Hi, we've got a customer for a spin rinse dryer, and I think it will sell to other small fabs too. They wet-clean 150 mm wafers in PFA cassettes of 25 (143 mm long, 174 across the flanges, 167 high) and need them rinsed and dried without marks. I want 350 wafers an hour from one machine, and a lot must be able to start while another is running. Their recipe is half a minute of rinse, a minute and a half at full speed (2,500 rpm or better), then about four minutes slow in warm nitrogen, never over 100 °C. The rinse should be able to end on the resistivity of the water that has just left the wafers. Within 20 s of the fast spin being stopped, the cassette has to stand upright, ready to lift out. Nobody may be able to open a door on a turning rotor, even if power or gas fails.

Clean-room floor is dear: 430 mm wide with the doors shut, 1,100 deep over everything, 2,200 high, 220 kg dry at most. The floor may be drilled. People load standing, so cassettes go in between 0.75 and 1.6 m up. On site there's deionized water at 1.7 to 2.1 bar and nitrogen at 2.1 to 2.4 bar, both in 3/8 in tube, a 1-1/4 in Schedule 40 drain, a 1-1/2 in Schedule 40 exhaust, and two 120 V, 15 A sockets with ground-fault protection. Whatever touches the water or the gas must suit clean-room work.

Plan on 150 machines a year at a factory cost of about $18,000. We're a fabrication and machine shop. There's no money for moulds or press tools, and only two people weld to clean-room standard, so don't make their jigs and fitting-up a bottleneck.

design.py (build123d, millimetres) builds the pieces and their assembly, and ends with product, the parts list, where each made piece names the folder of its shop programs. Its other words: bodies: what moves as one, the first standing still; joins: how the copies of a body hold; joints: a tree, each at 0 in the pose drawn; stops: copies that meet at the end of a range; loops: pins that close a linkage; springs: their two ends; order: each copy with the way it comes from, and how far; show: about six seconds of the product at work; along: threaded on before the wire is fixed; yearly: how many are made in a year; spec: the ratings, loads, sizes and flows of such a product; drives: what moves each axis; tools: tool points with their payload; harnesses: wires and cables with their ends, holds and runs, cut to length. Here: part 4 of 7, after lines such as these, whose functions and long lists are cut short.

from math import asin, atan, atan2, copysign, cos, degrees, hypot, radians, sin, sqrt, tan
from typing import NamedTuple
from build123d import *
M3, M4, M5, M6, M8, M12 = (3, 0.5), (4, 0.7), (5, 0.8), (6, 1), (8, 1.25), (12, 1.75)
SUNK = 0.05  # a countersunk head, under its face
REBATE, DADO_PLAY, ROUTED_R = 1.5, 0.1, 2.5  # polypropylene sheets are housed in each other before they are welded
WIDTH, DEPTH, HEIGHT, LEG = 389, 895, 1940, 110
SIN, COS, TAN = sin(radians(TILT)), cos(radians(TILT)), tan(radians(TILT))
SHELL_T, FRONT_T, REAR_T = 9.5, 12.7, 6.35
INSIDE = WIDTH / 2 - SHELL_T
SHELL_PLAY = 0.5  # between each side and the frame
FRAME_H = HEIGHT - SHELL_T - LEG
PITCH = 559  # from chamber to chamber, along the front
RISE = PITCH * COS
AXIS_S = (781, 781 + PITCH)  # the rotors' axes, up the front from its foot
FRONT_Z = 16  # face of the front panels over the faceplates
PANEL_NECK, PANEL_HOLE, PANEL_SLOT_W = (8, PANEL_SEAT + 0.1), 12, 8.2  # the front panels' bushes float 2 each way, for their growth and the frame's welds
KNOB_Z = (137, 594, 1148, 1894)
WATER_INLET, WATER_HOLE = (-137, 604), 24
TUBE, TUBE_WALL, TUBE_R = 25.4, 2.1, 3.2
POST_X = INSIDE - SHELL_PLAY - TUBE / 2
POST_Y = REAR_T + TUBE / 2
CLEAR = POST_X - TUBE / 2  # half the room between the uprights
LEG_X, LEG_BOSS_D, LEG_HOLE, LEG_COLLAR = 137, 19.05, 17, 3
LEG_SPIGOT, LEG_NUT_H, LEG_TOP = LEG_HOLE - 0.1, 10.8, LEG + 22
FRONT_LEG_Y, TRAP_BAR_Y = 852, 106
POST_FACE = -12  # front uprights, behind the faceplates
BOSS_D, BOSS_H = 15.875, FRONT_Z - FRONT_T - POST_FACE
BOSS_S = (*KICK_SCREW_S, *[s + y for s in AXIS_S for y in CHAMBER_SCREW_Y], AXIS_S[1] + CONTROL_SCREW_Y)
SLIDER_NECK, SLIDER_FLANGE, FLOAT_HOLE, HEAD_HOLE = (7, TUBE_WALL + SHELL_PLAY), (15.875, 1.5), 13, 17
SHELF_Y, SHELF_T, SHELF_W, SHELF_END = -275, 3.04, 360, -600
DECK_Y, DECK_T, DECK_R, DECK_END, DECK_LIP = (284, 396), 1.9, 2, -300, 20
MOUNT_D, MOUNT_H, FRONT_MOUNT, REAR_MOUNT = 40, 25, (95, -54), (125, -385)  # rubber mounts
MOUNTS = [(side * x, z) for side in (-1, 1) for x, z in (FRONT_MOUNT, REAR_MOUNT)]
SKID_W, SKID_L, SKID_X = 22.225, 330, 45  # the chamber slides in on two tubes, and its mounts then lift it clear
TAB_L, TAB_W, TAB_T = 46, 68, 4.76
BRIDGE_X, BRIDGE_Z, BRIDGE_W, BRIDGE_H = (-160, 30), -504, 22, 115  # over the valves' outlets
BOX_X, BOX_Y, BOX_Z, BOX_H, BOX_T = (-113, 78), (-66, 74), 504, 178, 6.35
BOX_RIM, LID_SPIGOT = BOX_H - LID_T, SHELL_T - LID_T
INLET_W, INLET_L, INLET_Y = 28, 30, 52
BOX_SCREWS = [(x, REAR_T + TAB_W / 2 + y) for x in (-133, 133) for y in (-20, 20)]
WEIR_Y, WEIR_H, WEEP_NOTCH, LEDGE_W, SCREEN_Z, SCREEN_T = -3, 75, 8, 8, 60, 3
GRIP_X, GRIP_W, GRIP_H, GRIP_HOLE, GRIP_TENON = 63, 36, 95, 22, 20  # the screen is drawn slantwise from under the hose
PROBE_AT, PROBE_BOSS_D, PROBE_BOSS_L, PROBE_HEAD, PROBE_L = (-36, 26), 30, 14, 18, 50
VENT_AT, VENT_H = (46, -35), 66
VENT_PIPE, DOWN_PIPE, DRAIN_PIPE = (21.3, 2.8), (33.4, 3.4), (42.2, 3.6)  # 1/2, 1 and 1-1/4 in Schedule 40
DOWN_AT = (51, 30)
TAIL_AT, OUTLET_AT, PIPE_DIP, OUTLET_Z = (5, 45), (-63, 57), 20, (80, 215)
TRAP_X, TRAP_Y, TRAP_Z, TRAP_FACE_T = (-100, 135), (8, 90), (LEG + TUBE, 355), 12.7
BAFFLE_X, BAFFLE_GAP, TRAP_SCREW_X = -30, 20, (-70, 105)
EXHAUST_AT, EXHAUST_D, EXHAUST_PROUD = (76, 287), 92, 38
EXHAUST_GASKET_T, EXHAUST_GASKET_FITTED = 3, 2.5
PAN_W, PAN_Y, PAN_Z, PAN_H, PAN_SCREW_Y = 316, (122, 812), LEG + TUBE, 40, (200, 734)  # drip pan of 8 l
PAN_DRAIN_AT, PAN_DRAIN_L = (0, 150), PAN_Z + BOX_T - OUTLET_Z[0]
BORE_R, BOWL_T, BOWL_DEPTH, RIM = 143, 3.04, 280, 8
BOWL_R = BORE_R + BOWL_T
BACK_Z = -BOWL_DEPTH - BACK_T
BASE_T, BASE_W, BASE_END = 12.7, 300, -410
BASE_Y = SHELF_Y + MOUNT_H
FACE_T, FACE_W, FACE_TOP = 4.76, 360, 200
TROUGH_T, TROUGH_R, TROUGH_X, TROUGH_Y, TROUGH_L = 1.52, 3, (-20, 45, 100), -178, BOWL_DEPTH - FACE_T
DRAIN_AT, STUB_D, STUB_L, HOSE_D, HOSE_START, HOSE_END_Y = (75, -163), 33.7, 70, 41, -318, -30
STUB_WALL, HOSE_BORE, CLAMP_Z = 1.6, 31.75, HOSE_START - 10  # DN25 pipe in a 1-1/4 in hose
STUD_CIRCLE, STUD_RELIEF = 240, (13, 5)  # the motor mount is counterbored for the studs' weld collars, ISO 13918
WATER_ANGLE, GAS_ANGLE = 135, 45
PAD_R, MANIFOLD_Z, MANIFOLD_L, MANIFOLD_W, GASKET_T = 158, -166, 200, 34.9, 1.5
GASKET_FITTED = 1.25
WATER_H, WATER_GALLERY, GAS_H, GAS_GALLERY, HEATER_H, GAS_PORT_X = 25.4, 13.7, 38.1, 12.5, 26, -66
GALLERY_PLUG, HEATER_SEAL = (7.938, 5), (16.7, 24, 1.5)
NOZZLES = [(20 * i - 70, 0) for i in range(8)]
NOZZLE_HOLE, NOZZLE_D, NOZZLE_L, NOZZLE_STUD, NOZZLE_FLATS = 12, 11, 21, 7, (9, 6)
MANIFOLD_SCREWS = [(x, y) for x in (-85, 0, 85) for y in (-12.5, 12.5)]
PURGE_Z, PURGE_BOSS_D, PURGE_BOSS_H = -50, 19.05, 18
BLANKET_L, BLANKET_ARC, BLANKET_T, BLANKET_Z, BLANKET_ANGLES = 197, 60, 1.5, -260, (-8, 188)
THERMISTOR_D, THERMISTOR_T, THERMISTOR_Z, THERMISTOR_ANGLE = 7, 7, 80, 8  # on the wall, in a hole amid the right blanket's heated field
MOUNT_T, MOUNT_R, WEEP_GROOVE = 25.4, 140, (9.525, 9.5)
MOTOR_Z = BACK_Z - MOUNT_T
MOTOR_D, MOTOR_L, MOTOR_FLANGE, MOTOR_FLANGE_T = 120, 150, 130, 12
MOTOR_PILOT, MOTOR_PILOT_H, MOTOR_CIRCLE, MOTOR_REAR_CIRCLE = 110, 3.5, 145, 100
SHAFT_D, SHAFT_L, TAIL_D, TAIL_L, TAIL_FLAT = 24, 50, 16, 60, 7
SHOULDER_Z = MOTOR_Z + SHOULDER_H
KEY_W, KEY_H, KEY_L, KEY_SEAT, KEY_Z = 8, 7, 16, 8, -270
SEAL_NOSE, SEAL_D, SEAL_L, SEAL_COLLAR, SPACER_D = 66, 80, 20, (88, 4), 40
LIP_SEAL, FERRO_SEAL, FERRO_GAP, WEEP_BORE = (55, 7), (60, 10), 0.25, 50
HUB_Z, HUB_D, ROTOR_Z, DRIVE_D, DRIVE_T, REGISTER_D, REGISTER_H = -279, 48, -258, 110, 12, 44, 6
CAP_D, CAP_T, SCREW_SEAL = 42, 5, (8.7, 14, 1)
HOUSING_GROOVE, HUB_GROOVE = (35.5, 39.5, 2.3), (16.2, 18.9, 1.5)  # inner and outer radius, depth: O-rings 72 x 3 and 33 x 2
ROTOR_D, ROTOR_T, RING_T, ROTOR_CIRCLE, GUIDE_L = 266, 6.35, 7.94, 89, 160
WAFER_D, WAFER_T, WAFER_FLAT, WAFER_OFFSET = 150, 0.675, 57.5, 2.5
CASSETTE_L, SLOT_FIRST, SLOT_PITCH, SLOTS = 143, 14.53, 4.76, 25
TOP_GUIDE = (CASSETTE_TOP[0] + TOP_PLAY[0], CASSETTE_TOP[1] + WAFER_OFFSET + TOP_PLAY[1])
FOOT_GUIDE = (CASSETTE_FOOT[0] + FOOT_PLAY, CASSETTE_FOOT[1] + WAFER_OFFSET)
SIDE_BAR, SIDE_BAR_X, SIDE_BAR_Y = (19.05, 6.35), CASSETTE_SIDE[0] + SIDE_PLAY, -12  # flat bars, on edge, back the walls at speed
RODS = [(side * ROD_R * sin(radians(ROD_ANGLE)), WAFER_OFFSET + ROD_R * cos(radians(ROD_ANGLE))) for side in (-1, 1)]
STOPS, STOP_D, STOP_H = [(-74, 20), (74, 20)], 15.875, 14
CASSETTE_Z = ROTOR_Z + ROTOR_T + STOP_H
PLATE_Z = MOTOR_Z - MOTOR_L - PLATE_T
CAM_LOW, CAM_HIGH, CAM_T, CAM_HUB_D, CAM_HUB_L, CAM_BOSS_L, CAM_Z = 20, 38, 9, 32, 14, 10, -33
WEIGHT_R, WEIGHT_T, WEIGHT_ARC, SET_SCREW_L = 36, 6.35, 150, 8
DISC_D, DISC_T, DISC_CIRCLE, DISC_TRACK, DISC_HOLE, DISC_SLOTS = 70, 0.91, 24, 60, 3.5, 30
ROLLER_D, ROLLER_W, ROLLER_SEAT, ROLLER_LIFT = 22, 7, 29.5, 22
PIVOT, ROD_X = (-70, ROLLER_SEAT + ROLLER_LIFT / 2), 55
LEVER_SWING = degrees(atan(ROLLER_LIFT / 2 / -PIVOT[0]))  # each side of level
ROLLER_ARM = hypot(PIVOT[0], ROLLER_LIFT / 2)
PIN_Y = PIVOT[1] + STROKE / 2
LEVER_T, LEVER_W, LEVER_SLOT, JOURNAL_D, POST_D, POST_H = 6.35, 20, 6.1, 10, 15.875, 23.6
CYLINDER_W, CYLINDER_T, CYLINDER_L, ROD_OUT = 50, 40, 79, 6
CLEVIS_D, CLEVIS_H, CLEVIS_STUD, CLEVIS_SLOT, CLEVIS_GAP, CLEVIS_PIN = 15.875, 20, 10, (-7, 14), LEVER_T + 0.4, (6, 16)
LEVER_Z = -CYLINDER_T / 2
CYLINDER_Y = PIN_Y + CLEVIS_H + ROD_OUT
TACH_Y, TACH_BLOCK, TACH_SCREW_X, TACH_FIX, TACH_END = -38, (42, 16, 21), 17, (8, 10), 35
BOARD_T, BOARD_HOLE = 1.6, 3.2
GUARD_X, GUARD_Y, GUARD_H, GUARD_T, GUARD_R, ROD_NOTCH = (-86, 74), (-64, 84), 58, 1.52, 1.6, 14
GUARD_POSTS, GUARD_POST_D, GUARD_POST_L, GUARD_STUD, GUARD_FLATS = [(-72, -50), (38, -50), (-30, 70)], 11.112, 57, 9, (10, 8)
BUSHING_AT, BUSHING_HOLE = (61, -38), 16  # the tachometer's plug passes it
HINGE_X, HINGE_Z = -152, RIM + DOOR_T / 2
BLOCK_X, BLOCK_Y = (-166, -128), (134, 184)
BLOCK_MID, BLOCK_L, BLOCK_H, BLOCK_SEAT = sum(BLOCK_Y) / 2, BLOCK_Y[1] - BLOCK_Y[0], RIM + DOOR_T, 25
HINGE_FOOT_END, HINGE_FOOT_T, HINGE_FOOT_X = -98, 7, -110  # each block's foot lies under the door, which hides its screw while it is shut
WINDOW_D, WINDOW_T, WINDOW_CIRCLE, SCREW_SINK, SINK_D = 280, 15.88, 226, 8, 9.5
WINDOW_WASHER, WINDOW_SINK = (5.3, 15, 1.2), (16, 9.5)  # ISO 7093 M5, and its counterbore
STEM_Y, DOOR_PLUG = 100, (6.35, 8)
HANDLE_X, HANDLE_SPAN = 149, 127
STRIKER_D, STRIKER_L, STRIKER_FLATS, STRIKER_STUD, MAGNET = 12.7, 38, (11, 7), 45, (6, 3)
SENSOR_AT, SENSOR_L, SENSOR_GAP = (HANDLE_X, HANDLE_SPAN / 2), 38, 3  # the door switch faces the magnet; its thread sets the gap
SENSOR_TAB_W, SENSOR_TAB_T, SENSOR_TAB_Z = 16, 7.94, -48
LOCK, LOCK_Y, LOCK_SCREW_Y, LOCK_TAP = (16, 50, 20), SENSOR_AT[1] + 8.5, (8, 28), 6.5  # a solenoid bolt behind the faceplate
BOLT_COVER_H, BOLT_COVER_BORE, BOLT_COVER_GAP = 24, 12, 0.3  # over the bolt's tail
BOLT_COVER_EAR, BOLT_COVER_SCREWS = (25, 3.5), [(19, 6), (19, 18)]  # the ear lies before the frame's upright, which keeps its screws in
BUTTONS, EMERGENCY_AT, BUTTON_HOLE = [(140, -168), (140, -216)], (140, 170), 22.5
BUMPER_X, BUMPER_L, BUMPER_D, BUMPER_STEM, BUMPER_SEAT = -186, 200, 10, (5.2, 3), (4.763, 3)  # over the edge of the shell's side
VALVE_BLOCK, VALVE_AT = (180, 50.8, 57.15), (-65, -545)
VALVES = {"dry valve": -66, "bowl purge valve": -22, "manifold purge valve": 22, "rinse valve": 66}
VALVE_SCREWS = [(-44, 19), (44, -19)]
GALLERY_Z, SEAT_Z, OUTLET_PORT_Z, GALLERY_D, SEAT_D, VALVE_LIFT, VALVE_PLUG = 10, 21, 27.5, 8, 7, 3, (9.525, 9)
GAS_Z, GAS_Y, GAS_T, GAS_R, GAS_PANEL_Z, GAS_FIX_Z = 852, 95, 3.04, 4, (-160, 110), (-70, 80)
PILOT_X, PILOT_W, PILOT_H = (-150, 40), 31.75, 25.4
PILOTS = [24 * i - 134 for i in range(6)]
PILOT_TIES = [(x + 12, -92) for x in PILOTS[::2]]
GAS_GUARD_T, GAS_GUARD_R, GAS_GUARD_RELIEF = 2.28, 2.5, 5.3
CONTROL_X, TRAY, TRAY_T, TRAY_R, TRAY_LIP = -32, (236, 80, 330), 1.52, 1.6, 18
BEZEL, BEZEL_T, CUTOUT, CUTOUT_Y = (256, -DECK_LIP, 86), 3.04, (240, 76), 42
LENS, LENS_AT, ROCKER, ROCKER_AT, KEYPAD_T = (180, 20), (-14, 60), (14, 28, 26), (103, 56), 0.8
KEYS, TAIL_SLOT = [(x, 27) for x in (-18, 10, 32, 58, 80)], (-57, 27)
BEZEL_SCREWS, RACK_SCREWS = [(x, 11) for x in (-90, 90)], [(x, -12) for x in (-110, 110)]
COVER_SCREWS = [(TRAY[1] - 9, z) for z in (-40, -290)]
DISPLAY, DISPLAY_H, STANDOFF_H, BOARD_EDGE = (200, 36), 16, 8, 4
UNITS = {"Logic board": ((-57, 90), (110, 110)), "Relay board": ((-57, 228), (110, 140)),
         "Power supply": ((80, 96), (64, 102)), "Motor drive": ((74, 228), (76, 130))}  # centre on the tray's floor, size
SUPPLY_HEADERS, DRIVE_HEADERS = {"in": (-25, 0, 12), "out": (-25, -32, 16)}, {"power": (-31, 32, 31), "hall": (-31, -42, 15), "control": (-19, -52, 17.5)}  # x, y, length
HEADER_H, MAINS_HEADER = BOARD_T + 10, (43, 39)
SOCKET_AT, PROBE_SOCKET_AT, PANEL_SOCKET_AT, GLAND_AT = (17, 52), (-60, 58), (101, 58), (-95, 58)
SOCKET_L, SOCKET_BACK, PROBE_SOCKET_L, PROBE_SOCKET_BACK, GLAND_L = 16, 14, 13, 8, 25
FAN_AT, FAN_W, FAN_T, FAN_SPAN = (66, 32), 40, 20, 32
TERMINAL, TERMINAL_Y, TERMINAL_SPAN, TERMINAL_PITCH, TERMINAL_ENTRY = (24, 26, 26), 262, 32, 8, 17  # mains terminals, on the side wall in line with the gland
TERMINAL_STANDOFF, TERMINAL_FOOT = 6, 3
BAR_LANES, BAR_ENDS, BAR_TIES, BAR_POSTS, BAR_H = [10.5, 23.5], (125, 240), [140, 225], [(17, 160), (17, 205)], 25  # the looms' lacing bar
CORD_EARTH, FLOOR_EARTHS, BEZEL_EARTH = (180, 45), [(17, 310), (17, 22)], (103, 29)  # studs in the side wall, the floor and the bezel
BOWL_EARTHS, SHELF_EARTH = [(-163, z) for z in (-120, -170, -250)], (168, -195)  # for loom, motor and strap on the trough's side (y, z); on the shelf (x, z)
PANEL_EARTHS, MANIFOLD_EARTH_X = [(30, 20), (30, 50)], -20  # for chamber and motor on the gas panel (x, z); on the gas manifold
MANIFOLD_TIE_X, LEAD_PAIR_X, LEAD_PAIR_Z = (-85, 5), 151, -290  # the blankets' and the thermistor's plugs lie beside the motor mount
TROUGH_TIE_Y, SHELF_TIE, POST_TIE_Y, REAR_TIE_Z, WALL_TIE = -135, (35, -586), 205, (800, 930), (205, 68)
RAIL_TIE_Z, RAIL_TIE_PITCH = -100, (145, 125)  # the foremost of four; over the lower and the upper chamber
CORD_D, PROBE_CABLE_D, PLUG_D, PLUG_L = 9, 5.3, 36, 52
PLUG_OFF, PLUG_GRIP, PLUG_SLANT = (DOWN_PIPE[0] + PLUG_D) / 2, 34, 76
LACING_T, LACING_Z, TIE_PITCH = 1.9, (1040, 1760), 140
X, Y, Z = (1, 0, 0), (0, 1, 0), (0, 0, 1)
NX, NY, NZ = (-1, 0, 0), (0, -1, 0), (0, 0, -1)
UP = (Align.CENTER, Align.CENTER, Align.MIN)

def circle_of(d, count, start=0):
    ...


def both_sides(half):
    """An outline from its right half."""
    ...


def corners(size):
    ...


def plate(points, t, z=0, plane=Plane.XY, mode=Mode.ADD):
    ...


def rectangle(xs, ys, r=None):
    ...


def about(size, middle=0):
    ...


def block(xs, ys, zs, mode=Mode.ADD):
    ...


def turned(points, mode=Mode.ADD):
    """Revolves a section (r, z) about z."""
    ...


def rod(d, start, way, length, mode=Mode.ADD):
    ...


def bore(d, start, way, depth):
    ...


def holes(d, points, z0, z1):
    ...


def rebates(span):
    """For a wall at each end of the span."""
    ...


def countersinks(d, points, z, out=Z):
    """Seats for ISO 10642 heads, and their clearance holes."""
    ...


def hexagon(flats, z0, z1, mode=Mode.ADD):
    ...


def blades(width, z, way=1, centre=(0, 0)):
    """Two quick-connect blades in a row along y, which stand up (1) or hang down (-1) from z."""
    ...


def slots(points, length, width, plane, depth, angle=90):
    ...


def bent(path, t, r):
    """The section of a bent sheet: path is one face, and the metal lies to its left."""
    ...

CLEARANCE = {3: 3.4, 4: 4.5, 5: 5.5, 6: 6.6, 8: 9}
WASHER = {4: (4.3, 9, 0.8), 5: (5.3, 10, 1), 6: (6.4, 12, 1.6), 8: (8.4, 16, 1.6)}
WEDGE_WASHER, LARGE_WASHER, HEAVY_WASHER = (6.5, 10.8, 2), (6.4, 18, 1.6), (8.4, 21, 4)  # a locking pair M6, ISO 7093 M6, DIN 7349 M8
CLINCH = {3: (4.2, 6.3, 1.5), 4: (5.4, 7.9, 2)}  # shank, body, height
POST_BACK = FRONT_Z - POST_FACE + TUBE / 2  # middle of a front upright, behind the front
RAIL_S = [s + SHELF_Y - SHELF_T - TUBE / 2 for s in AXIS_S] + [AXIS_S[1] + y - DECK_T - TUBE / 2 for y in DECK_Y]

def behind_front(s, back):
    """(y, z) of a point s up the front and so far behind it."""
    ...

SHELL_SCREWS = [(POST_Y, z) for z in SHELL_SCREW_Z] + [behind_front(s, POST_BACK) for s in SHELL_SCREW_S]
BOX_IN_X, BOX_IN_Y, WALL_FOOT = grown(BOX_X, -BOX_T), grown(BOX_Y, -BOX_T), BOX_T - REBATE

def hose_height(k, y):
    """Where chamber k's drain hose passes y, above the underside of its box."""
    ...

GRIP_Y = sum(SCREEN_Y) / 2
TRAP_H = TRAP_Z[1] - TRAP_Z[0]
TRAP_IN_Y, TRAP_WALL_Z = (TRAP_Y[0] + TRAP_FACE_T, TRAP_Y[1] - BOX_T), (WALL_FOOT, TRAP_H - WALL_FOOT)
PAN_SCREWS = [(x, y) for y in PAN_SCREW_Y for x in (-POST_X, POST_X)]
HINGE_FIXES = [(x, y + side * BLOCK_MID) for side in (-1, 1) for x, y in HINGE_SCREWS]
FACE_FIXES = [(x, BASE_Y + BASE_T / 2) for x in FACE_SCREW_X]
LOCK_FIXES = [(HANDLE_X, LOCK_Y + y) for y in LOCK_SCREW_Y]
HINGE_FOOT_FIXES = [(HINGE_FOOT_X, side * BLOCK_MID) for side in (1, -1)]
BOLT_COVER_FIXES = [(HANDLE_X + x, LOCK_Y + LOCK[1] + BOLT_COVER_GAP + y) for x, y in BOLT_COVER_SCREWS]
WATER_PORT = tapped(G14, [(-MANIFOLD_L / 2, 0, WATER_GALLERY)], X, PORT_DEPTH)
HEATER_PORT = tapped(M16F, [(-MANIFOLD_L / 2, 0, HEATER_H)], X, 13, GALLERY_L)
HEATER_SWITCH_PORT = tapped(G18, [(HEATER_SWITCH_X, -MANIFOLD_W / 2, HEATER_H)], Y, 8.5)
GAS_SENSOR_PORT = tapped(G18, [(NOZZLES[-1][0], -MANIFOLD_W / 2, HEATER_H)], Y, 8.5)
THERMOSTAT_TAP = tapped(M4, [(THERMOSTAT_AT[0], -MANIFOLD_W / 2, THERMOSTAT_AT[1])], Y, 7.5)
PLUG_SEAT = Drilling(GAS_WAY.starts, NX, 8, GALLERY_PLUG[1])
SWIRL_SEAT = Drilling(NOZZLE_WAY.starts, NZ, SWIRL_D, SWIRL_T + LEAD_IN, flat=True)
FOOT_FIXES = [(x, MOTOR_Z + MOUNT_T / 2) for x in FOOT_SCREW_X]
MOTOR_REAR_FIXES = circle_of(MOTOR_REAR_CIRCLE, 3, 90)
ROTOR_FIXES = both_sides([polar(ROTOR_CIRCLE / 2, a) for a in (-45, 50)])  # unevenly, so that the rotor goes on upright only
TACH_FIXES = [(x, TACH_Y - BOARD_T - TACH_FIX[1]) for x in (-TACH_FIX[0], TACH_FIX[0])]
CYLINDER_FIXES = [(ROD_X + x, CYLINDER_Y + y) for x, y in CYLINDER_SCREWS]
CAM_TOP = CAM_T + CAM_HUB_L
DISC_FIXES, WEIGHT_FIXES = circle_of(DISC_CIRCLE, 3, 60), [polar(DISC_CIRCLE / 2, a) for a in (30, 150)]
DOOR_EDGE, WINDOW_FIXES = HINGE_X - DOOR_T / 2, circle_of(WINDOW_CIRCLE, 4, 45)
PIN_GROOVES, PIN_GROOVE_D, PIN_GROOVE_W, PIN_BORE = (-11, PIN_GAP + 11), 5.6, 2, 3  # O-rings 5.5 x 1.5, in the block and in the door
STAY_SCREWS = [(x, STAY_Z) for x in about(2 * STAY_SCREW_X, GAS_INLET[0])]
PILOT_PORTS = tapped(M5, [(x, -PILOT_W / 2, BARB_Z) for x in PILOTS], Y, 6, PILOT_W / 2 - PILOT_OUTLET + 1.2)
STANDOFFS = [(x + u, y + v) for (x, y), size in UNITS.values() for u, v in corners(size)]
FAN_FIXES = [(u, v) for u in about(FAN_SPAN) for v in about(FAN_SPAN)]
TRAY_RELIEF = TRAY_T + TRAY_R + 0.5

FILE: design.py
def make_tray():
    """Built with its floor on z = 0 and its front in y = 0."""
    (width, height, length), t, r = TRAY, TRAY_T, TRAY_R
    half, (fan_x, fan_z) = width / 2, FAN_AT
    with BuildPart() as p:
        plate(bent([(-half, height), (-half, 0), (half, 0), (half, height)], t, r), length - 2 * TRAY_RELIEF, TRAY_RELIEF - length, Plane.XZ)
        plate(bent([(0, TRAY_LIP), (0, 0), (length, 0), (length, height)], t, r), width - 2 * TRAY_RELIEF, TRAY_RELIEF - half, Plane.YZ)
        holes(CLINCH[3][0], STANDOFFS + BAR_POSTS, 0, t)
        holes(M4[0], FLOOR_EARTHS, 0, t)
        bore(M4[0], (-half, *CORD_EARTH), X, t)
        for x, y in BEZEL_SCREWS:
            bore(CLINCH[3][0], (x, 0, y), Y, t)
        for y, z in COVER_SCREWS:
            bore(CLINCH[3][0], (-half, -z, y), X, width)
        for z in about(TERMINAL_SPAN, GLAND_AT[1]):
            bore(CLINCH[3][0], (-half, TERMINAL_Y, z), X, t)
        for d, points in ((30.3, [SOCKET_AT]), (16.3, [PROBE_SOCKET_AT, PANEL_SOCKET_AT, GLAND_AT]), (CLEARANCE[3], [(fan_x + u, fan_z + v) for u, v in FAN_FIXES])):
            for x, z in points:
                bore(d, (x, length, z), NY, t)
        slots([(12 * i + 70, height / 2 - 4) for i in range(9)], 44, 4, Plane.YZ.offset(half - t), t)  # air comes in beside the supply
        for span, slot in ((6, 38), (18, 33), (30, 21)):  # the fan's guard
            slots([(x, fan_z) for x in about(span, fan_x)], slot, 4.4, Plane.XZ.offset(-length), t)
    return p.part


def make_cover():
    """Air enters at the front, over supply and logic, and passes the drive on its way to the fan."""
    half, top = TRAY[0] / 2, TRAY[1] + TRAY_R
    with BuildPart() as p:
        plate(bent([(-half, top - TRAY_LIP), (-half, top), (half, top), (half, top - TRAY_LIP)], TRAY_T, TRAY_R), TRAY[2], -TRAY[2], Plane.XZ)
        for y, z in COVER_SCREWS:
            bore(CLEARANCE[3], (-half - TRAY_T, -z, y), X, TRAY[0] + 2 * TRAY_T)
        slots([(12 * i - 90, y) for i in range(16) for y in (70, 130)], 48, 4, Plane.XY.offset(top), TRAY_T)
    return p.part


def make_fan():
    with BuildPart() as p:
        plate(rectangle(about(FAN_W), about(FAN_W), 3), FAN_T)
        holes(FAN_W - 2, [(0, 0)], 0, FAN_T)
        holes(CLEARANCE[3], FAN_FIXES, 0, FAN_T)
        rod(18, (0, 0, 0), Z, FAN_T - 2)
        with PolarLocations(14, 4):
            Box(11, 2, 2, align=UP)
        with Locations((0, 0, FAN_T / 2)), PolarLocations(12.5, 7):
            Box(10, 1, 12, rotation=(35, 0, 0))
    return p.part


DISPLAY_FIXES = [(LENS_AT[0] + u, LENS_AT[1] + v) for u, v in corners(DISPLAY)]


def lens_outline(play):
    return rectangle(about(LENS[0] + play, LENS_AT[0]), about(LENS[1] + play, LENS_AT[1]), 2)


def make_bezel():
    with BuildPart() as p:
        plate(rectangle(about(BEZEL[0]), BEZEL[1:], 3), BEZEL_T)
        plate(lens_outline(0.1), BEZEL_T, mode=Mode.SUBTRACT)
        block(about(ROCKER[0] + 0.2, ROCKER_AT[0]), about(ROCKER[1] + 0.2, ROCKER_AT[1]), (0, BEZEL_T), Mode.SUBTRACT)
        slots([TAIL_SLOT], 16, 3.5, Plane.XY, BEZEL_T, 0)  # for the keypad's tail
        holes(CLINCH[3][0], DISPLAY_FIXES, 0, BEZEL_T)
        holes(M4[0], [BEZEL_EARTH], 0, BEZEL_T)
        countersinks(3, BEZEL_SCREWS + RACK_SCREWS, BEZEL_T)
    return p.part


def make_lens():
    with BuildPart() as p:
        plate(lens_outline(0), 3)
    return p.part


def make_keypad():
    with BuildPart() as p:
        plate(rectangle(about(CUTOUT[0] - 2), about(CUTOUT[1] - 2, CUTOUT_Y), 5), KEYPAD_T)
        for x, y in KEYS:
            plate(rectangle(about(18, x), about(18, y), 3), 0.5, KEYPAD_T)
        plate(lens_outline(-2), KEYPAD_T, mode=Mode.SUBTRACT)
        block(about(ROCKER[0] + 4, ROCKER_AT[0]), about(ROCKER[1] + 4, ROCKER_AT[1]), (0, KEYPAD_T), Mode.SUBTRACT)
    return p.part


def make_rocker():
    width, height, depth = ROCKER
    with BuildPart() as p:
        block(about(width), about(height), (-depth, 0))
        block(about(width + 3), about(height + 3), (0, 2))
        plate([(-11, 2), (11, 2), (11, 3), (-11, 7)], 11, -5.5, Plane.YZ)
        for side in (-1, 1):  # sprung catches behind the bezel
            plate([(side * height / 2, -BEZEL_T), (side * (height / 2 + 0.7), -BEZEL_T), (side * height / 2, -9)], width, -width / 2, Plane.YZ)
            block(about(width), about(1.2, side * (height / 2 - 1.6)), (-16, -1), Mode.SUBTRACT)
            block(about(width), about(2, side * (height / 2 - 1)), (-1.6, -1), Mode.SUBTRACT)
        blades(6.3, -depth, -1)
    return p.part


def make_board(size, pegs=()):
    with BuildPart() as p:
        Box(*size, BOARD_T, align=UP)
        holes(BOARD_HOLE, corners(size), 0, BOARD_T)
        for peg in pegs:
            holes(3, [peg], 0, BOARD_T)
    return p.part


def unit_board(name, headers):
    """A bought unit's board, and the headers that its plugs stand on."""
    size = UNITS[name][1]
    block(about(size[0]), about(size[1]), (0, BOARD_T))
    holes(BOARD_HOLE, corners(size), 0, BOARD_T)
    for x, y, length in headers.values():
        block(about(8.5, x), about(length, y), (BOARD_T, HEADER_H))


def make_power_supply():
    with BuildPart() as p:
        unit_board("Power supply", SUPPLY_HEADERS)
        block(about(26, 4), about(26), (BOARD_T, 26))  # transformer
        block((22, 28), about(60), (BOARD_T, 28))  # heat sink
        for x, y, d in ((0, 30, 18), (-4, -28, 10), (10, -28, 10)):
            rod(d, (x, y, BOARD_T), Z, 24)
    return p.part


def make_motor_drive():
    with BuildPart() as p:
        unit_board("Motor drive", DRIVE_HEADERS)
        block((0, 34), about(104), (BOARD_T, 8))
        with Locations((17, 0, 8)), GridLocations(8, 0, 5, 1):
            Box(2, 104, 26, align=UP)  # heat sink
        for y in (-22, 0):
            rod(18, (-12, y, BOARD_T), Z, 30)
    return p.part


def make_socket():
    with BuildPart() as p:
        turned([(0, -SOCKET_BACK), (15, -SOCKET_BACK), (15, 0), (19, 0), (19, 3), (16, 3), (16, SOCKET_L), (13.5, SOCKET_L), (13.5, 6), (12, 6), (12, SOCKET_L), (0, SOCKET_L)])
    return p.part


def make_mains_terminal():
    w, length, h = TERMINAL
    with BuildPart() as p:
        Box(w, length, h, align=UP)
        Box(TERMINAL_SPAN + 8, 12, TERMINAL_FOOT, align=UP)
        holes(CLEARANCE[3], [(x, 0) for x in about(TERMINAL_SPAN)], 0, TERMINAL_FOOT)
        holes(4.5, [(x, y) for x in (-TERMINAL_PITCH, 0, TERMINAL_PITCH) for y in (-6, 6)], h - 4, h)
    return p.part


def make_probe_socket():
    with BuildPart() as p:
        turned([(0, -PROBE_SOCKET_BACK), (8, -PROBE_SOCKET_BACK), (8, 0), (6, 0), (6, PROBE_SOCKET_L), (0, PROBE_SOCKET_L)])
        hexagon(19, 0, 3)
    return p.part


def make_gland():
    with BuildPart() as p:
        turned([(0, -8), (8, -8), (8, 0), (7.6, 0), (7.6, 5.5), (10.6, 5.5), (10.6, 19), (7.6, GLAND_L), (0, GLAND_L)])
        hexagon(19, 0, 3.5)
        holes(CORD_D, [(0, 0)], -8, GLAND_L)
    return p.part


def make_plug():
    """NEMA 5-15P."""
    r = PLUG_D / 2
    with BuildPart() as p:
        turned([(0, 0), (10, 0), (r, 18, 6), (r, PLUG_L, 2), (0, PLUG_L)])
        for x in about(12.7):
            block(about(1.5, x), about(6.35, -3), (PLUG_L, PLUG_L + 16))
        rod(4.75, (0, 8.9, PLUG_L), (0, 0, 1), 20)
    return p.part


def make_plug_tie(slant):
    """A cable tie round pipe and plug, which both pass it at this slant."""
    width, length = PLUG_D / cos(radians(slant)) + 3.6 * tan(radians(slant)), 2 * PLUG_OFF
    with BuildPart() as p:
        with BuildSketch():
            with Locations((0, (DOWN_PIPE[0] - length) / 2)):
                RectangleRounded(width + 2, length + 2, DOWN_PIPE[0] / 2 + 1)
                RectangleRounded(width, length, DOWN_PIPE[0] / 2, mode=Mode.SUBTRACT)
        extrude(amount=1.8, both=True)
        block((-width / 2 - 5, -width / 2), about(6, -PLUG_OFF / 2), about(6))
    return p.part


# ================================================================ places
def at(origin, z_dir, x_dir=None):
    return Location(Plane(origin, x_dir or (Y if z_dir[0] else X), z_dir))


def within(frames, *places):
    return [frame * place for frame in frames for place in places]


def on(points, z, turn=Location()):
    return [Pos(x, y, z) * turn for x, y in points]


def mouths(drilling):
    """A place in the mouth of each hole, looking out of it."""
    return [at(start, tuple(-v for v in drilling.way)) for start in drilling.starts]


def lifted(frames, z):
    return within(frames, Pos(0, 0, z))


FLIP = Rot(180, 0, 0)
OUT, BACK, UPHILL = (0, COS, SIN), (0, -COS, -SIN), (0, -SIN, COS)
FRONT = at((0, DEPTH, LEG), OUT, NX)
CHAMBERS = [FRONT * Pos(0, s, -FRONT_Z) for s in AXIS_S]
BOXES = [Pos(0, 0, BOX_Z + k * RISE) for k in (0, 1)]
TRAP = [Pos(0, 0, TRAP_Z[0])]
GAS = [Pos(0, 0, GAS_Z + k * RISE) for k in (0, 1)]
PILOT = within(GAS, Pos(0, GAS_Y - PILOT_W / 2, 0))
RACKS = [CHAMBERS[1] * Pos(CONTROL_X, y, 0) for y in DECK_Y]
TRAYS = within(RACKS, at((0, 0, 0), Y))


def both(*places):
    return within(CHAMBERS, *places)


WATER_PAD, GAS_PAD = [at((*polar(PAD_R, a), MANIFOLD_Z), (*polar(1, a), 0), Z) for a in (WATER_ANGLE, GAS_ANGLE)]
WATER_BARS, GAS_BARS = lifted(both(WATER_PAD), GASKET_FITTED), lifted(both(GAS_PAD), GASKET_FITTED)
BLOCKS = both(at((VALVE_AT[0], SHELF_Y, VALVE_AT[1]), Y, NX))
BARRELS = within(BLOCKS, *[Pos(x, 0, VALVE_BLOCK[2]) * Rot(0, 0, 90) for x in VALVES.values()])
POPPETS = lifted(BARRELS, SEAT_Z - VALVE_BLOCK[2])
LEVERS = both(Pos(*PIVOT, PLATE_Z + LEVER_Z - LEVER_T / 2) * Rot(0, 0, LEVER_SWING))
ROLLERS = within(LEVERS, Pos(ROLLER_ARM, 0, 0) * FLIP)
POSTS = both(Pos(*PIVOT, PLATE_Z) * FLIP)
CYLINDERS = both(Pos(ROD_X, CYLINDER_Y, PLATE_Z + LEVER_Z))
TACHS = both(at((0, TACH_Y - BOARD_T, PLATE_Z - TACH_BLOCK[2] / 2), Y))
CASSETTES = both(Pos(0, WAFER_OFFSET, CASSETTE_Z))
LOCKS = both(at((HANDLE_X, LOCK_Y, -FACE_T - LOCK[2] / 2), Y))
STUDS = both(*on(circle_of(STUD_CIRCLE, 6), BACK_Z, FLIP))
RUBBERS = both(*[at((x, SHELF_Y, z), Y) for x, z in MOUNTS])
LEGS = [Pos(x, y, 0) * Rot(0, 0, turn) for y, turn in ((POST_Y, 180), (FRONT_LEG_Y, 0)) for x in (-LEG_X, LEG_X)]
KNOBS = [at((x, 0, z), NY) for z in KNOB_Z for x in (-POST_X, POST_X)]
SHELL_FIXES = [at((side * CLEAR, y, z), (-side, 0, 0)) for side in (-1, 1) for y, z in SHELL_SCREWS]
BOSSES = within([FRONT * Pos(0, s, POST_FACE - FRONT_Z) for s in BOSS_S], Pos(-POST_X, 0, 0), Pos(POST_X, 0, 0))
GAS_FIXES = within(GAS, *[at((-CLEAR, POST_Y, z), X) for z in GAS_FIX_Z])
STAY_FIXES = within(GAS, *[at((x, GAS_Y, z), NY) for x, z in STAY_SCREWS])
TRAP_FIXES = on([(x, TRAP_BAR_Y) for x in TRAP_SCREW_X], TRAP_Z[0])
PAN_FIXES = on(PAN_SCREWS, PAN_Z)
INLETS = [at((WATER_INLET[0], INLET_Y, WATER_INLET[1] + k * RISE), NY) for k in (0, 1)]
PROBES = within(BOXES, at((BOX_X[1], *PROBE_AT), X))
EXHAUST = [at((EXHAUST_AT[0], TRAP_Y[0] - EXHAUST_GASKET_FITTED, EXHAUST_AT[1]), NY)]
SOCKETS, PROBE_SOCKETS, PANEL_SOCKETS, GLANDS = [within(TRAYS, at((x, TRAY[2], z), Y)) for x, z in (SOCKET_AT, PROBE_SOCKET_AT, PANEL_SOCKET_AT, GLAND_AT)]
FANS = within(TRAYS, at((FAN_AT[0], TRAY[2] - TRAY_T, FAN_AT[1]), NY))
TRAY_EARTHS = within(TRAYS, at((-TRAY[0] / 2, *CORD_EARTH), X), *on(FLOOR_EARTHS, 0))
BEZEL_EARTHS = within(RACKS, Pos(*BEZEL_EARTH, BEZEL_T) * FLIP)
GAS_EARTHS = within(GAS, *[at((x, GAS_Y, z), Y) for x, z in PANEL_EARTHS])
EARTHS = both(GAS_PAD * Pos(MANIFOLD_EARTH_X, 0, GASKET_FITTED + GAS_H), *[at((TROUGH_X[2] + TROUGH_T, y, z), X) for y, z in BOWL_EARTHS], at((SHELF_EARTH[0], SHELF_Y, SHELF_EARTH[1]), Y))
PILOT_SEATS = within(PILOT, *on([(x, 0) for x in PILOTS], -PILOT_H / 2, FLIP))
REGULATOR = mouths(PILOT_PORTS)[-1]
GAS_GUARDS = within(PILOT, at((0, -PILOT_W / 2 - GAS_GUARD_T, 0), NY))
RAIL_Y = PITCH + SHELF_Y - SHELF_T - TUBE / 2  # the rails over a chamber

def mount_places(k):
    """Chamber k's tie mounts: on motor mount, trough, rails, shelf, front upright, gas manifold, decks, gas panel and controller's wall."""
    c, rail = CHAMBERS[k], [RAIL_TIE_Z - RAIL_TIE_PITCH[k] * i for i in (3, 2, 1, 0)]
    return {
        **{f"m{i}": c * at((x, y, MOTOR_Z), NZ, way) for i, (x, y, way) in enumerate(((92, 30, Y), (92, -55, Y), (0, -84, X), (-120, -60, X)))},
        "m4": c * at((MOUNT_R, TROUGH_TIE_Y, MOTOR_Z + MOUNT_T / 2), X, Z),
        "m5": c * at((124, -28, MOTOR_Z), NZ, X),
        "m6": c * at((88, 90, MOTOR_Z), NZ, Y),
        **{f"b{i}": c * at((TROUGH_X[2] + TROUGH_T, TROUGH_TIE_Y, z), X, Z) for i, z in enumerate((-215, -125))},
        **{f"r{i}": c * at((CLEAR, RAIL_Y, z), NX, Z) for i, z in enumerate(rail)},
        **{f"l{i}": c * at((-CLEAR, RAIL_Y, z), X, Z) for i, z in enumerate(rail)},
        "s0": c * at((SHELF_TIE[0], SHELF_Y, SHELF_TIE[1]), Y, X),
        "u0": c * at((POST_X, POST_TIE_Y, POST_FACE - TUBE), NZ, Y),
        **{f"n{i}": GAS_BARS[k] * at((x, MANIFOLD_W / 2, GAS_H / 2), Y) for i, x in enumerate(MANIFOLD_TIE_X)},
        **{f"d{i}": RACKS[k] * at((168, 0, z), Y, Z) for i, z in enumerate((-270, -120))},
        **{f"p{i}": GAS[k] * at((x, GAS_Y, z), NY) for i, (x, z) in enumerate(PILOT_TIES)},
        "w0": TRAYS[k] * at((TRAY_T - TRAY[0] / 2, *WALL_TIE), X)}


TIE_MOUNTS = {**{(k, name): place for k in (0, 1) for name, place in mount_places(k).items()},
              **{(0, f"c{i}"): at((POST_X, REAR_T + TUBE, z), Y, Z) for i, z in enumerate(REAR_TIE_Z)}}  # on the front of the rear upright, for the lower probe's cable
PLUG_TIES = [Pos(*DOWN_AT, z) * Rot(0, 0, turn) for z, turn in ((832, -8), (918, -65))]
TERMINALS = within(TRAYS, at((TERMINAL_STANDOFF - TRAY[0] / 2, TERMINAL_Y, GLAND_AT[1]), X, NZ))
SEAL_Z, ROTOR_FACE, DISC_Z = BACK_Z - SEAL_L, ROTOR_Z + ROTOR_T, PLATE_Z + CAM_Z + CAM_TOP
WEIGHT_Z, GUARD_Z = PLATE_Z + CAM_Z - CAM_BOSS_L - WEIGHT_T, PLATE_Z - GUARD_POST_L - GUARD_T
BAR_Y = SHELF_Y - SHELF_T - TUBE / 2

# Where each piece's copies lie; those of the lower chamber come first.
AT = {
    "Left rear upright": [Pos(-POST_X, POST_Y, LEG)],
    "Right rear upright": [Pos(POST_X, POST_Y, LEG)],
    "Left front upright": [at((-POST_X, DEPTH - POST_BACK / COS, LEG), UPHILL)],
    "Right front upright": [at((POST_X, DEPTH - POST_BACK / COS, LEG), UPHILL)],
    "Base rail": [at((x, REAR_T + TUBE, LEG + TUBE / 2), Y) for x in (-POST_X, POST_X)],
    **{name: [at((x, *behind_front(s, POST_BACK + TUBE / 2)), BACK) for x in (-POST_X, POST_X)]
       for name, s in zip(("Lower shelf rail", "Upper shelf rail", "Lower deck rail", "Upper deck rail"), RAIL_S)},
    "Leg bar": [at((-CLEAR, y, LEG + TUBE / 2), X) for y in (POST_Y, FRONT_LEG_Y)],
    "Trap bar": [at((-CLEAR, TRAP_BAR_Y, LEG + TUBE / 2), X)],
    "Cross bar": both(*[at((-CLEAR, BAR_Y, z), X, NZ) for z in (POST_FACE - TUBE / 2, SHELF_END + TUBE / 2)]) + [at((-CLEAR, POST_Y, LEG + FRAME_H - TUBE / 2), X)],
    "Shelf": both(at((0, SHELF_Y, 0), NY)),
    "Skid": both(*on([(x, SHELF_Y + SKID_W / 2) for x in (-SKID_X, SKID_X)], BASE_END)),
    "Deck": [CHAMBERS[1] * at((0, y, 0), NY) for y in DECK_Y],
    "Tube bridge": both(at((0, SHELF_Y, BRIDGE_Z), Y)),
    "Box tab": within(BOXES, *[Pos(x, REAR_T + TAB_W / 2, -TAB_T) * Rot(0, 0, turn) for x, turn in ((-CLEAR, 0), (CLEAR, 180))]),
    "Lacing strip": [at((CLEAR - LACING_T, 0, 0), X)],
    "Loom strip": [at((-CLEAR, 0, 0), X)],
    "Leg boss": lifted(LEGS, LEG),
    "Panel boss": BOSSES,
    "Levelling leg": LEGS,
    "Leg nut": lifted(LEGS, LEG - LEG_COLLAR - LEG_NUT_H),
    "Rivet nut M6": lifted(KNOBS, -REAR_T),
    "Rivet nut M5": GAS_FIXES + TRAP_FIXES + PAN_FIXES + within(BLOCKS, *on(VALVE_SCREWS, 0)),
    "Rubber mount": RUBBERS,
    "Mount nut": within(RUBBERS, Pos(0, 0, -SHELF_T) * FLIP),
    "Mount washer": lifted(RUBBERS, MOUNT_H + BASE_T),
    "Mount screw": lifted(RUBBERS, MOUNT_H + BASE_T + HEAVY_WASHER[2]),
    # shell and panels
    "Left side": [at((-WIDTH / 2, 0, 0), X)],
    "Right side": [at((INSIDE, 0, 0), X)],
    "Top": [Pos(0, 0, HEIGHT - SHELL_T)],
    "Shell insert": lifted(SHELL_FIXES, -TUBE - SHELL_PLAY),
    "Shell bush": lifted(SHELL_FIXES, TUBE_WALL - TUBE),
    "Shell screw": lifted(SHELL_FIXES, TUBE_WALL - TUBE + SLIDER_FLANGE[1]),
    "Lower rear panel": [at((0, REAR_T, 0), NY)],
    "Upper rear panel": [at((0, REAR_T, 0), NY)],
    "Knob": KNOBS,
    "Kick panel": lifted([FRONT], -FRONT_T),
    "Chamber panel": lifted(CHAMBERS, FRONT_Z - FRONT_T),
    "Control panel": lifted(CHAMBERS[1:], FRONT_Z - FRONT_T),
    "Panel bush": lifted(BOSSES, BOSS_H + PANEL_NECK[1]),
    "Panel screw": lifted(BOSSES, BOSS_H + PANEL_NECK[1] + SLIDER_FLANGE[1]),
    # drains
    "Box face": within(BOXES, at((0, BOX_IN_Y[0], 0), NY)),
    "Lower box back": within(BOXES[:1], at((0, BOX_Y[1], 0), NY)),
    "Upper box back": within(BOXES[1:], at((0, BOX_Y[1], 0), NY)),
    "Box end": within(BOXES, at((BOX_X[0], 0, 0), X)),
    "Box probe end": within(BOXES, at((BOX_IN_X[1], 0, 0), X)),
    "Lower box floor": BOXES[:1],
    "Upper box floor": BOXES[1:],
    "Lower box top": lifted(BOXES[:1], BOX_H - BOX_T),
    "Upper box top": lifted(BOXES[1:], BOX_H - BOX_T),
    "Lower box lid": lifted(BOXES[:1], BOX_RIM),
    "Upper box lid": lifted(BOXES[1:], BOX_RIM),
    "Weir": within(BOXES, at((0, WEIR_Y + BOX_T, 0), NY)),
    "Screen ledge": within(BOXES, *on([(BOX_IN_X[0] - REBATE, 0), (BOX_IN_X[1] - LEDGE_W, 0)], SCREEN_Z - BOX_T)),
    "Screen": lifted(BOXES, SCREEN_Z),
    "Screen grip": within(BOXES, at((GRIP_X, GRIP_Y, SCREEN_Z + SCREEN_T), X)),
    "Probe boss": lifted(PROBES, -PROBE_BOSS_L),
    "Resistivity probe": PROBES,
    "Probe plug": lifted(PROBES, PROBE_HEAD),
    "Inlet block": INLETS,
    "Water inlet": lifted(INLETS, INLET_L),
    "Inlet connector": within(INLETS, FLIP),
    "Vent pipe": [Pos(*VENT_AT, BOX_Z + BOX_RIM - LID_SPIGOT)],
    "Down pipe": [Pos(*DOWN_AT, BOX_Z + BOX_H - PIPE_DIP)],
    "Tail pipe": [Pos(*TAIL_AT, TRAP_Z[1] - PIPE_DIP)],
    "Outlet pipe": [Pos(*OUTLET_AT, OUTLET_Z[0])],
    "Hose grommet": [BOXES[k] * at((-DRAIN_AT[0], BOX_Y[1], hose_height(k, BOX_Y[1] - BOX_T / 2)), Y) for k in (0, 1)],
    "Down pipe grommet": [Pos(*DOWN_AT, BOX_Z + BOX_H)],
    "Tail pipe grommet": [Pos(*TAIL_AT, TRAP_Z[1])],
    "Drain washer": within(BOXES, *on(BOX_SCREWS, BOX_T)),
    "Drain screw": within(BOXES, *on(BOX_SCREWS, BOX_T + WASHER[5][2])),
    "Trap floor": TRAP,
    "Trap top": lifted(TRAP, TRAP_H - BOX_T),
    "Trap face": within(TRAP, at((0, TRAP_IN_Y[0], 0), NY)),
    "Trap back": within(TRAP, at((0, TRAP_Y[1], 0), NY)),
    "Trap end": within(TRAP, at((TRAP_X[0], 0, 0), X), at((TRAP_X[1] - BOX_T, 0, 0), X)),
    "Trap baffle": within(TRAP, at((BAFFLE_X, 0, 0), X)),
    "Trap washer": lifted(TRAP_FIXES, BOX_T),
    "Trap screw": lifted(TRAP_FIXES, BOX_T + WASHER[5][2]),
    "Exhaust fitting": EXHAUST,
    "Exhaust gasket": lifted(EXHAUST, -EXHAUST_GASKET_FITTED),
    "Exhaust nut": within(EXHAUST, Pos(0, 0, -TRAP_FACE_T - EXHAUST_GASKET_FITTED) * FLIP),
    "Pan floor": [Pos(0, 0, PAN_Z)],
    "Pan side": [at((-side * PAN_W / 2, sum(PAN_Y) / 2, PAN_Z), (side, 0, 0), (0, side, 0)) for side in (1, -1)],
    "Pan end": [at((0, y, PAN_Z), NY) for _, y in rebates(PAN_Y)],
    "Pan drain": [Pos(*PAN_DRAIN_AT, OUTLET_Z[0])],
    "Pan washer": lifted(PAN_FIXES, BOX_T),
    "Pan screw": lifted(PAN_FIXES, BOX_T + WASHER[5][2]),
    "Lower drain hose": [CHAMBERS[0] * Pos(*DRAIN_AT, HOSE_START) * FLIP],
    "Upper drain hose": [CHAMBERS[1] * Pos(*DRAIN_AT, HOSE_START) * FLIP],
    "Hose clamp": both(Pos(*DRAIN_AT, CLAMP_Z) * FLIP * Rot(0, 0, 180)),
    # bowl
    "Faceplate": lifted(CHAMBERS, -FACE_T),
    "Bowl wall": CHAMBERS,
    "Bowl back": lifted(CHAMBERS, BACK_Z),
    "Trough": lifted(CHAMBERS, -BOWL_DEPTH),
    "Drain stub": both(Pos(*DRAIN_AT, -BOWL_DEPTH) * FLIP),
    "Manifold pad": both(WATER_PAD, GAS_PAD),
    "Purge boss": both(at((0, BOWL_R, PURGE_Z), Y)),
    "Purge elbow": both(at((0, BOWL_R + PURGE_BOSS_H, PURGE_Z), Y, NZ)),
    "Sensor tab": both(at((*SENSOR_AT, SENSOR_TAB_Z), Z, (*SENSOR_AT, 0))),
    "Bowl stud": STUDS,
    "Stud washer": lifted(STUDS, MOUNT_T),
    "Stud nut": lifted(STUDS, MOUNT_T + WASHER[8][2]),
    "Manifold gasket": both(WATER_PAD, GAS_PAD),
    "Water manifold": WATER_BARS,
    "Gas manifold": GAS_BARS,
    "Water nozzle": within(WATER_BARS, *on(NOZZLES, 0)),
    "Swirl disc": within(WATER_BARS, *on(NOZZLES, NOZZLE_STUD - SWIRL_SEAT.depth)),
    "Gas nozzle": within(GAS_BARS, *on(NOZZLES, 0)),
    "Manifold washer": within(WATER_BARS, *on(MANIFOLD_SCREWS, WATER_H)),
    "Water manifold screw": within(WATER_BARS, *on(MANIFOLD_SCREWS, WATER_H + WASHER[4][2])),
    "Gas manifold screw": within(GAS_BARS, *on(MANIFOLD_SCREWS, GAS_H)),
    "Water connector": within(WATER_BARS, *mouths(WATER_PORT)),
    "Gas elbow": within(GAS_BARS, at((GAS_PORT_X, -MANIFOLD_W / 2, HEATER_H), NY, NX)),
    "Gallery plug": within(GAS_BARS, *mouths(PLUG_SEAT)),
    "Heater seal": within(GAS_BARS, *mouths(HEATER_PORT)),
    "Gas heater": lifted(within(GAS_BARS, *mouths(HEATER_PORT)), HEATER_SEAL[2]),
    "Heater switch": within(GAS_BARS, *mouths(HEATER_SWITCH_PORT)),
    "Gas thermostat": within(GAS_BARS, *mouths(THERMOSTAT_TAP)),
    "Gas thermistor": within(GAS_BARS, *mouths(GAS_SENSOR_PORT)),
    "Blanket heater": both(*[Pos(0, 0, BLANKET_Z) * Rot(0, 0, a) for a in BLANKET_ANGLES]),
    "Bowl thermistor": both(Rot(0, 0, BLANKET_ANGLES[0] + THERMISTOR_ANGLE) * at((BOWL_R, 0, BLANKET_Z + THERMISTOR_Z), X, NZ)),
    "Chamber base": both(at((0, BASE_Y + BASE_T, 0), NY)),
    "Motor mount": lifted(CHAMBERS, MOTOR_Z),
    "Faceplate screw": both(*on(FACE_FIXES, -SUNK)),
    "Base screw": both(*[at((x, BASE_Y + SUNK, z), NY) for x, z in FOOT_FIXES]),
    # drive
    "Motor case": lifted(CHAMBERS, MOTOR_Z),
    "Motor shaft": lifted(CHAMBERS, MOTOR_Z),
    "Motor screw": both(*on(circle_of(MOTOR_CIRCLE, 4, 45), MOTOR_Z - MOTOR_FLANGE_T, FLIP)),
    "Seal housing": lifted(CHAMBERS, SEAL_Z),
    "Housing O-ring": lifted(CHAMBERS, BACK_Z - HOUSING_GROOVE[2] / 2),
    "Bowl seal": lifted(CHAMBERS, -BOWL_DEPTH - LIP_SEAL[1]),
    "Ferrofluid seal": lifted(CHAMBERS, SEAL_Z),
    "Shaft spacer": lifted(CHAMBERS, SHOULDER_Z),
    "Shaft key": lifted(CHAMBERS, KEY_Z),
    "Drive plate": lifted(CHAMBERS, HUB_Z),
    "Hub O-ring": both(Pos(0, 0, HUB_Z + HUB_GROOVE[2] / 2) * FLIP, Pos(0, 0, ROTOR_Z + REGISTER_H + HUB_GROOVE[2] / 2)),
    "Shaft cap": lifted(CHAMBERS, ROTOR_Z + REGISTER_H),
    "Screw seal": lifted(CHAMBERS, ROTOR_Z + REGISTER_H + CAP_T),
    "Shaft screw": lifted(CHAMBERS, ROTOR_Z + REGISTER_H + CAP_T + SCREW_SEAL[2]),
    # rotor
    "Rotor plate": lifted(CHAMBERS, ROTOR_Z),
    "Rotor ring": lifted(CHAMBERS, ROTOR_FACE + GUIDE_L),
    "Cassette guide": both(*[Pos(x, y, ROTOR_FACE) * Rot(0, 0, turn) for (x, y), turn in zip(both_sides([TOP_GUIDE, FOOT_GUIDE]), (180, 90, 0, -90))]),
    "Side bar": both(*on(both_sides([(SIDE_BAR_X + SIDE_BAR[0] / 2, SIDE_BAR_Y)]), ROTOR_FACE)),
    "Retaining rod": both(*on(RODS, ROTOR_FACE)),
    "Rod sleeve": both(*on(RODS, ROTOR_FACE)),
    "Rod screw": both(*on(RODS, ROTOR_Z + SUNK, FLIP)),
    "Ring screw": both(*on(RODS, ROTOR_FACE + GUIDE_L + RING_T)),
    "Stop pin": both(*on(STOPS, ROTOR_FACE)),
    "Rotor washer": both(*on(ROTOR_FIXES, ROTOR_FACE)),
    "Rotor bolt": both(*on(ROTOR_FIXES, ROTOR_FACE + WEDGE_WASHER[2])),
    "Cassette": CASSETTES,
    "Wafer": within(CASSETTES, *[Pos(0, 0, SLOT_FIRST + i * SLOT_PITCH) for i in range(SLOTS)]),
    # positioner and tachometer
    "Positioner plate": lifted(CHAMBERS, PLATE_Z),
    "Positioner screw": both(*on(MOTOR_REAR_FIXES, PLATE_Z, FLIP)),
    "Cam": lifted(CHAMBERS, PLATE_Z + CAM_Z),
    "Cam set screw": both(at((TAIL_FLAT + SET_SCREW_L, 0, DISC_Z - CAM_HUB_L / 2), X)),
    "Counterweight": lifted(CHAMBERS, WEIGHT_Z),
    "Counterweight screw": both(*on(WEIGHT_FIXES, WEIGHT_Z, FLIP)),
    "Tach disc": lifted(CHAMBERS, DISC_Z),
    "Disc screw": both(*on(DISC_FIXES, DISC_Z + DISC_T)),
    "Tach block": TACHS,
    "Tach board": TACHS,
    "Light fork": lifted(TACHS, BOARD_T),
    "Tach board screw": within(TACHS, *on([(-TACH_SCREW_X, 0), (TACH_SCREW_X, 0)], BOARD_T)),
    "Tach block screw": both(*on(TACH_FIXES, PLATE_Z - TACH_BLOCK[2], FLIP)),
    "Lever": LEVERS,
    "Lever bush": LEVERS,
    "Lever post": POSTS,
    "Post washer": lifted(POSTS, POST_H),
    "Post screw": lifted(POSTS, POST_H + LARGE_WASHER[2]),
    "Roller washer": ROLLERS,
    "Roller inner ring": lifted(ROLLERS, WASHER[8][2]),
    "Roller outer ring": lifted(ROLLERS, WASHER[8][2]),
    "Roller screw": lifted(ROLLERS, WASHER[8][2] + ROLLER_W),
    "Roller nut": within(LEVERS, Pos(ROLLER_ARM, 0, LEVER_T)),
    "Cylinder body": CYLINDERS,
    "Cylinder rod": CYLINDERS,
    "Cylinder barb": within(CYLINDERS, at((0, CYLINDER_L, 0), Y)),
    "Cylinder screw": both(*on(CYLINDER_FIXES, PLATE_Z - CYLINDER_T, FLIP)),
    "Clevis": both(at((ROD_X, PIN_Y, PLATE_Z + LEVER_Z), Y)),
    "Clevis pin": both(Pos(ROD_X, PIN_Y, PLATE_Z + LEVER_Z + CLEVIS_PIN[1] / 2) * FLIP),
    "Plate grommet": both(Pos(*BUSHING_AT, PLATE_Z)),
    "Guard post": both(*on(GUARD_POSTS, PLATE_Z, FLIP)),
    "Cam guard": lifted(CHAMBERS, GUARD_Z),
    "Guard screw": both(*on(GUARD_POSTS, GUARD_Z, FLIP)),
    # door and buttons
    "Door": lifted(CHAMBERS, RIM),
    "Window": lifted(CHAMBERS, RIM),
    "Window insert": both(*on(WINDOW_FIXES, RIM)),
    "Door seal": lifted(CHAMBERS, RIM),
    "Window washer": both(*on(WINDOW_FIXES, BLOCK_H - WINDOW_SINK[1])),
    "Window screw": both(*on(WINDOW_FIXES, BLOCK_H - WINDOW_SINK[1] + WINDOW_WASHER[2])),
    "Door plug": both(at((DOOR_EDGE, STEM_Y, HINGE_Z), NX)),
    "Handle": both(Pos(HANDLE_X, 0, BLOCK_H)),
    "Handle screw": both(Pos(HANDLE_X, -HANDLE_SPAN / 2, RIM + SCREW_SINK) * FLIP),
    "Handle stud": both(Pos(*SENSOR_AT, HINGE_Z - STRIKER_STUD / 2) * FLIP),
    "Striker": both(Pos(*SENSOR_AT, RIM) * FLIP),
    "Door magnet": both(Pos(*SENSOR_AT, RIM - STRIKER_L + MAGNET[1]) * FLIP),
    "Upper hinge block": both(Pos(0, BLOCK_MID, 0)),
    "Lower hinge block": both(Pos(0, -BLOCK_MID, 0)),
    "Upper hinge pin": both(at((HINGE_X, BLOCK_Y[0], HINGE_Z), NY)),
    "Hinge O-ring": both(*[at((HINGE_X, BLOCK_Y[0] - z, HINGE_Z), way) for z, way in zip(PIN_GROOVES, (Y, NY))]),
    "Lower hinge pin": both(at((HINGE_X, -BLOCK_Y[0], HINGE_Z), Y)),
    "Hinge jam nut": both(at((HINGE_X, -BLOCK_Y[0], HINGE_Z), Y)),
    "Hinge insert": both(Pos(HINGE_X, BLOCK_MID, 0) * FLIP),
    "Hinge barb": both(Pos(HINGE_X, BLOCK_MID, 0) * FLIP),
    "Hinge screw": both(*on(HINGE_FIXES, BLOCK_SEAT)),
    "Hinge foot screw": both(*on(HINGE_FOOT_FIXES, HINGE_FOOT_T - SUNK)),
    "Door bumper": both(Pos(BUMPER_X, 0, FRONT_Z)),
    "Door switch": both(Pos(*SENSOR_AT, RIM - STRIKER_L - SENSOR_GAP) * FLIP),
    "Door switch nut": both(Pos(*SENSOR_AT, SENSOR_TAB_Z) * FLIP),
    "Door lock": LOCKS,
    "Lock bolt": LOCKS,
    "Lock screw": both(*on(LOCK_FIXES, -SUNK)),
    "Bolt cover": lifted(LOCKS, LOCK[1] + BOLT_COVER_GAP),
    "Bolt cover screw": both(*on(BOLT_COVER_FIXES, SUNK - FACE_T - BOLT_COVER_EAR[1], FLIP)),
    "Stop button": both(Pos(*BUTTONS[0], 0)),
    "Start button": both(Pos(*BUTTONS[1], 0)),
    "Button nut": both(*on(BUTTONS, -FACE_T, FLIP)),
    "Emergency guard": both(Pos(*EMERGENCY_AT, FRONT_Z)),
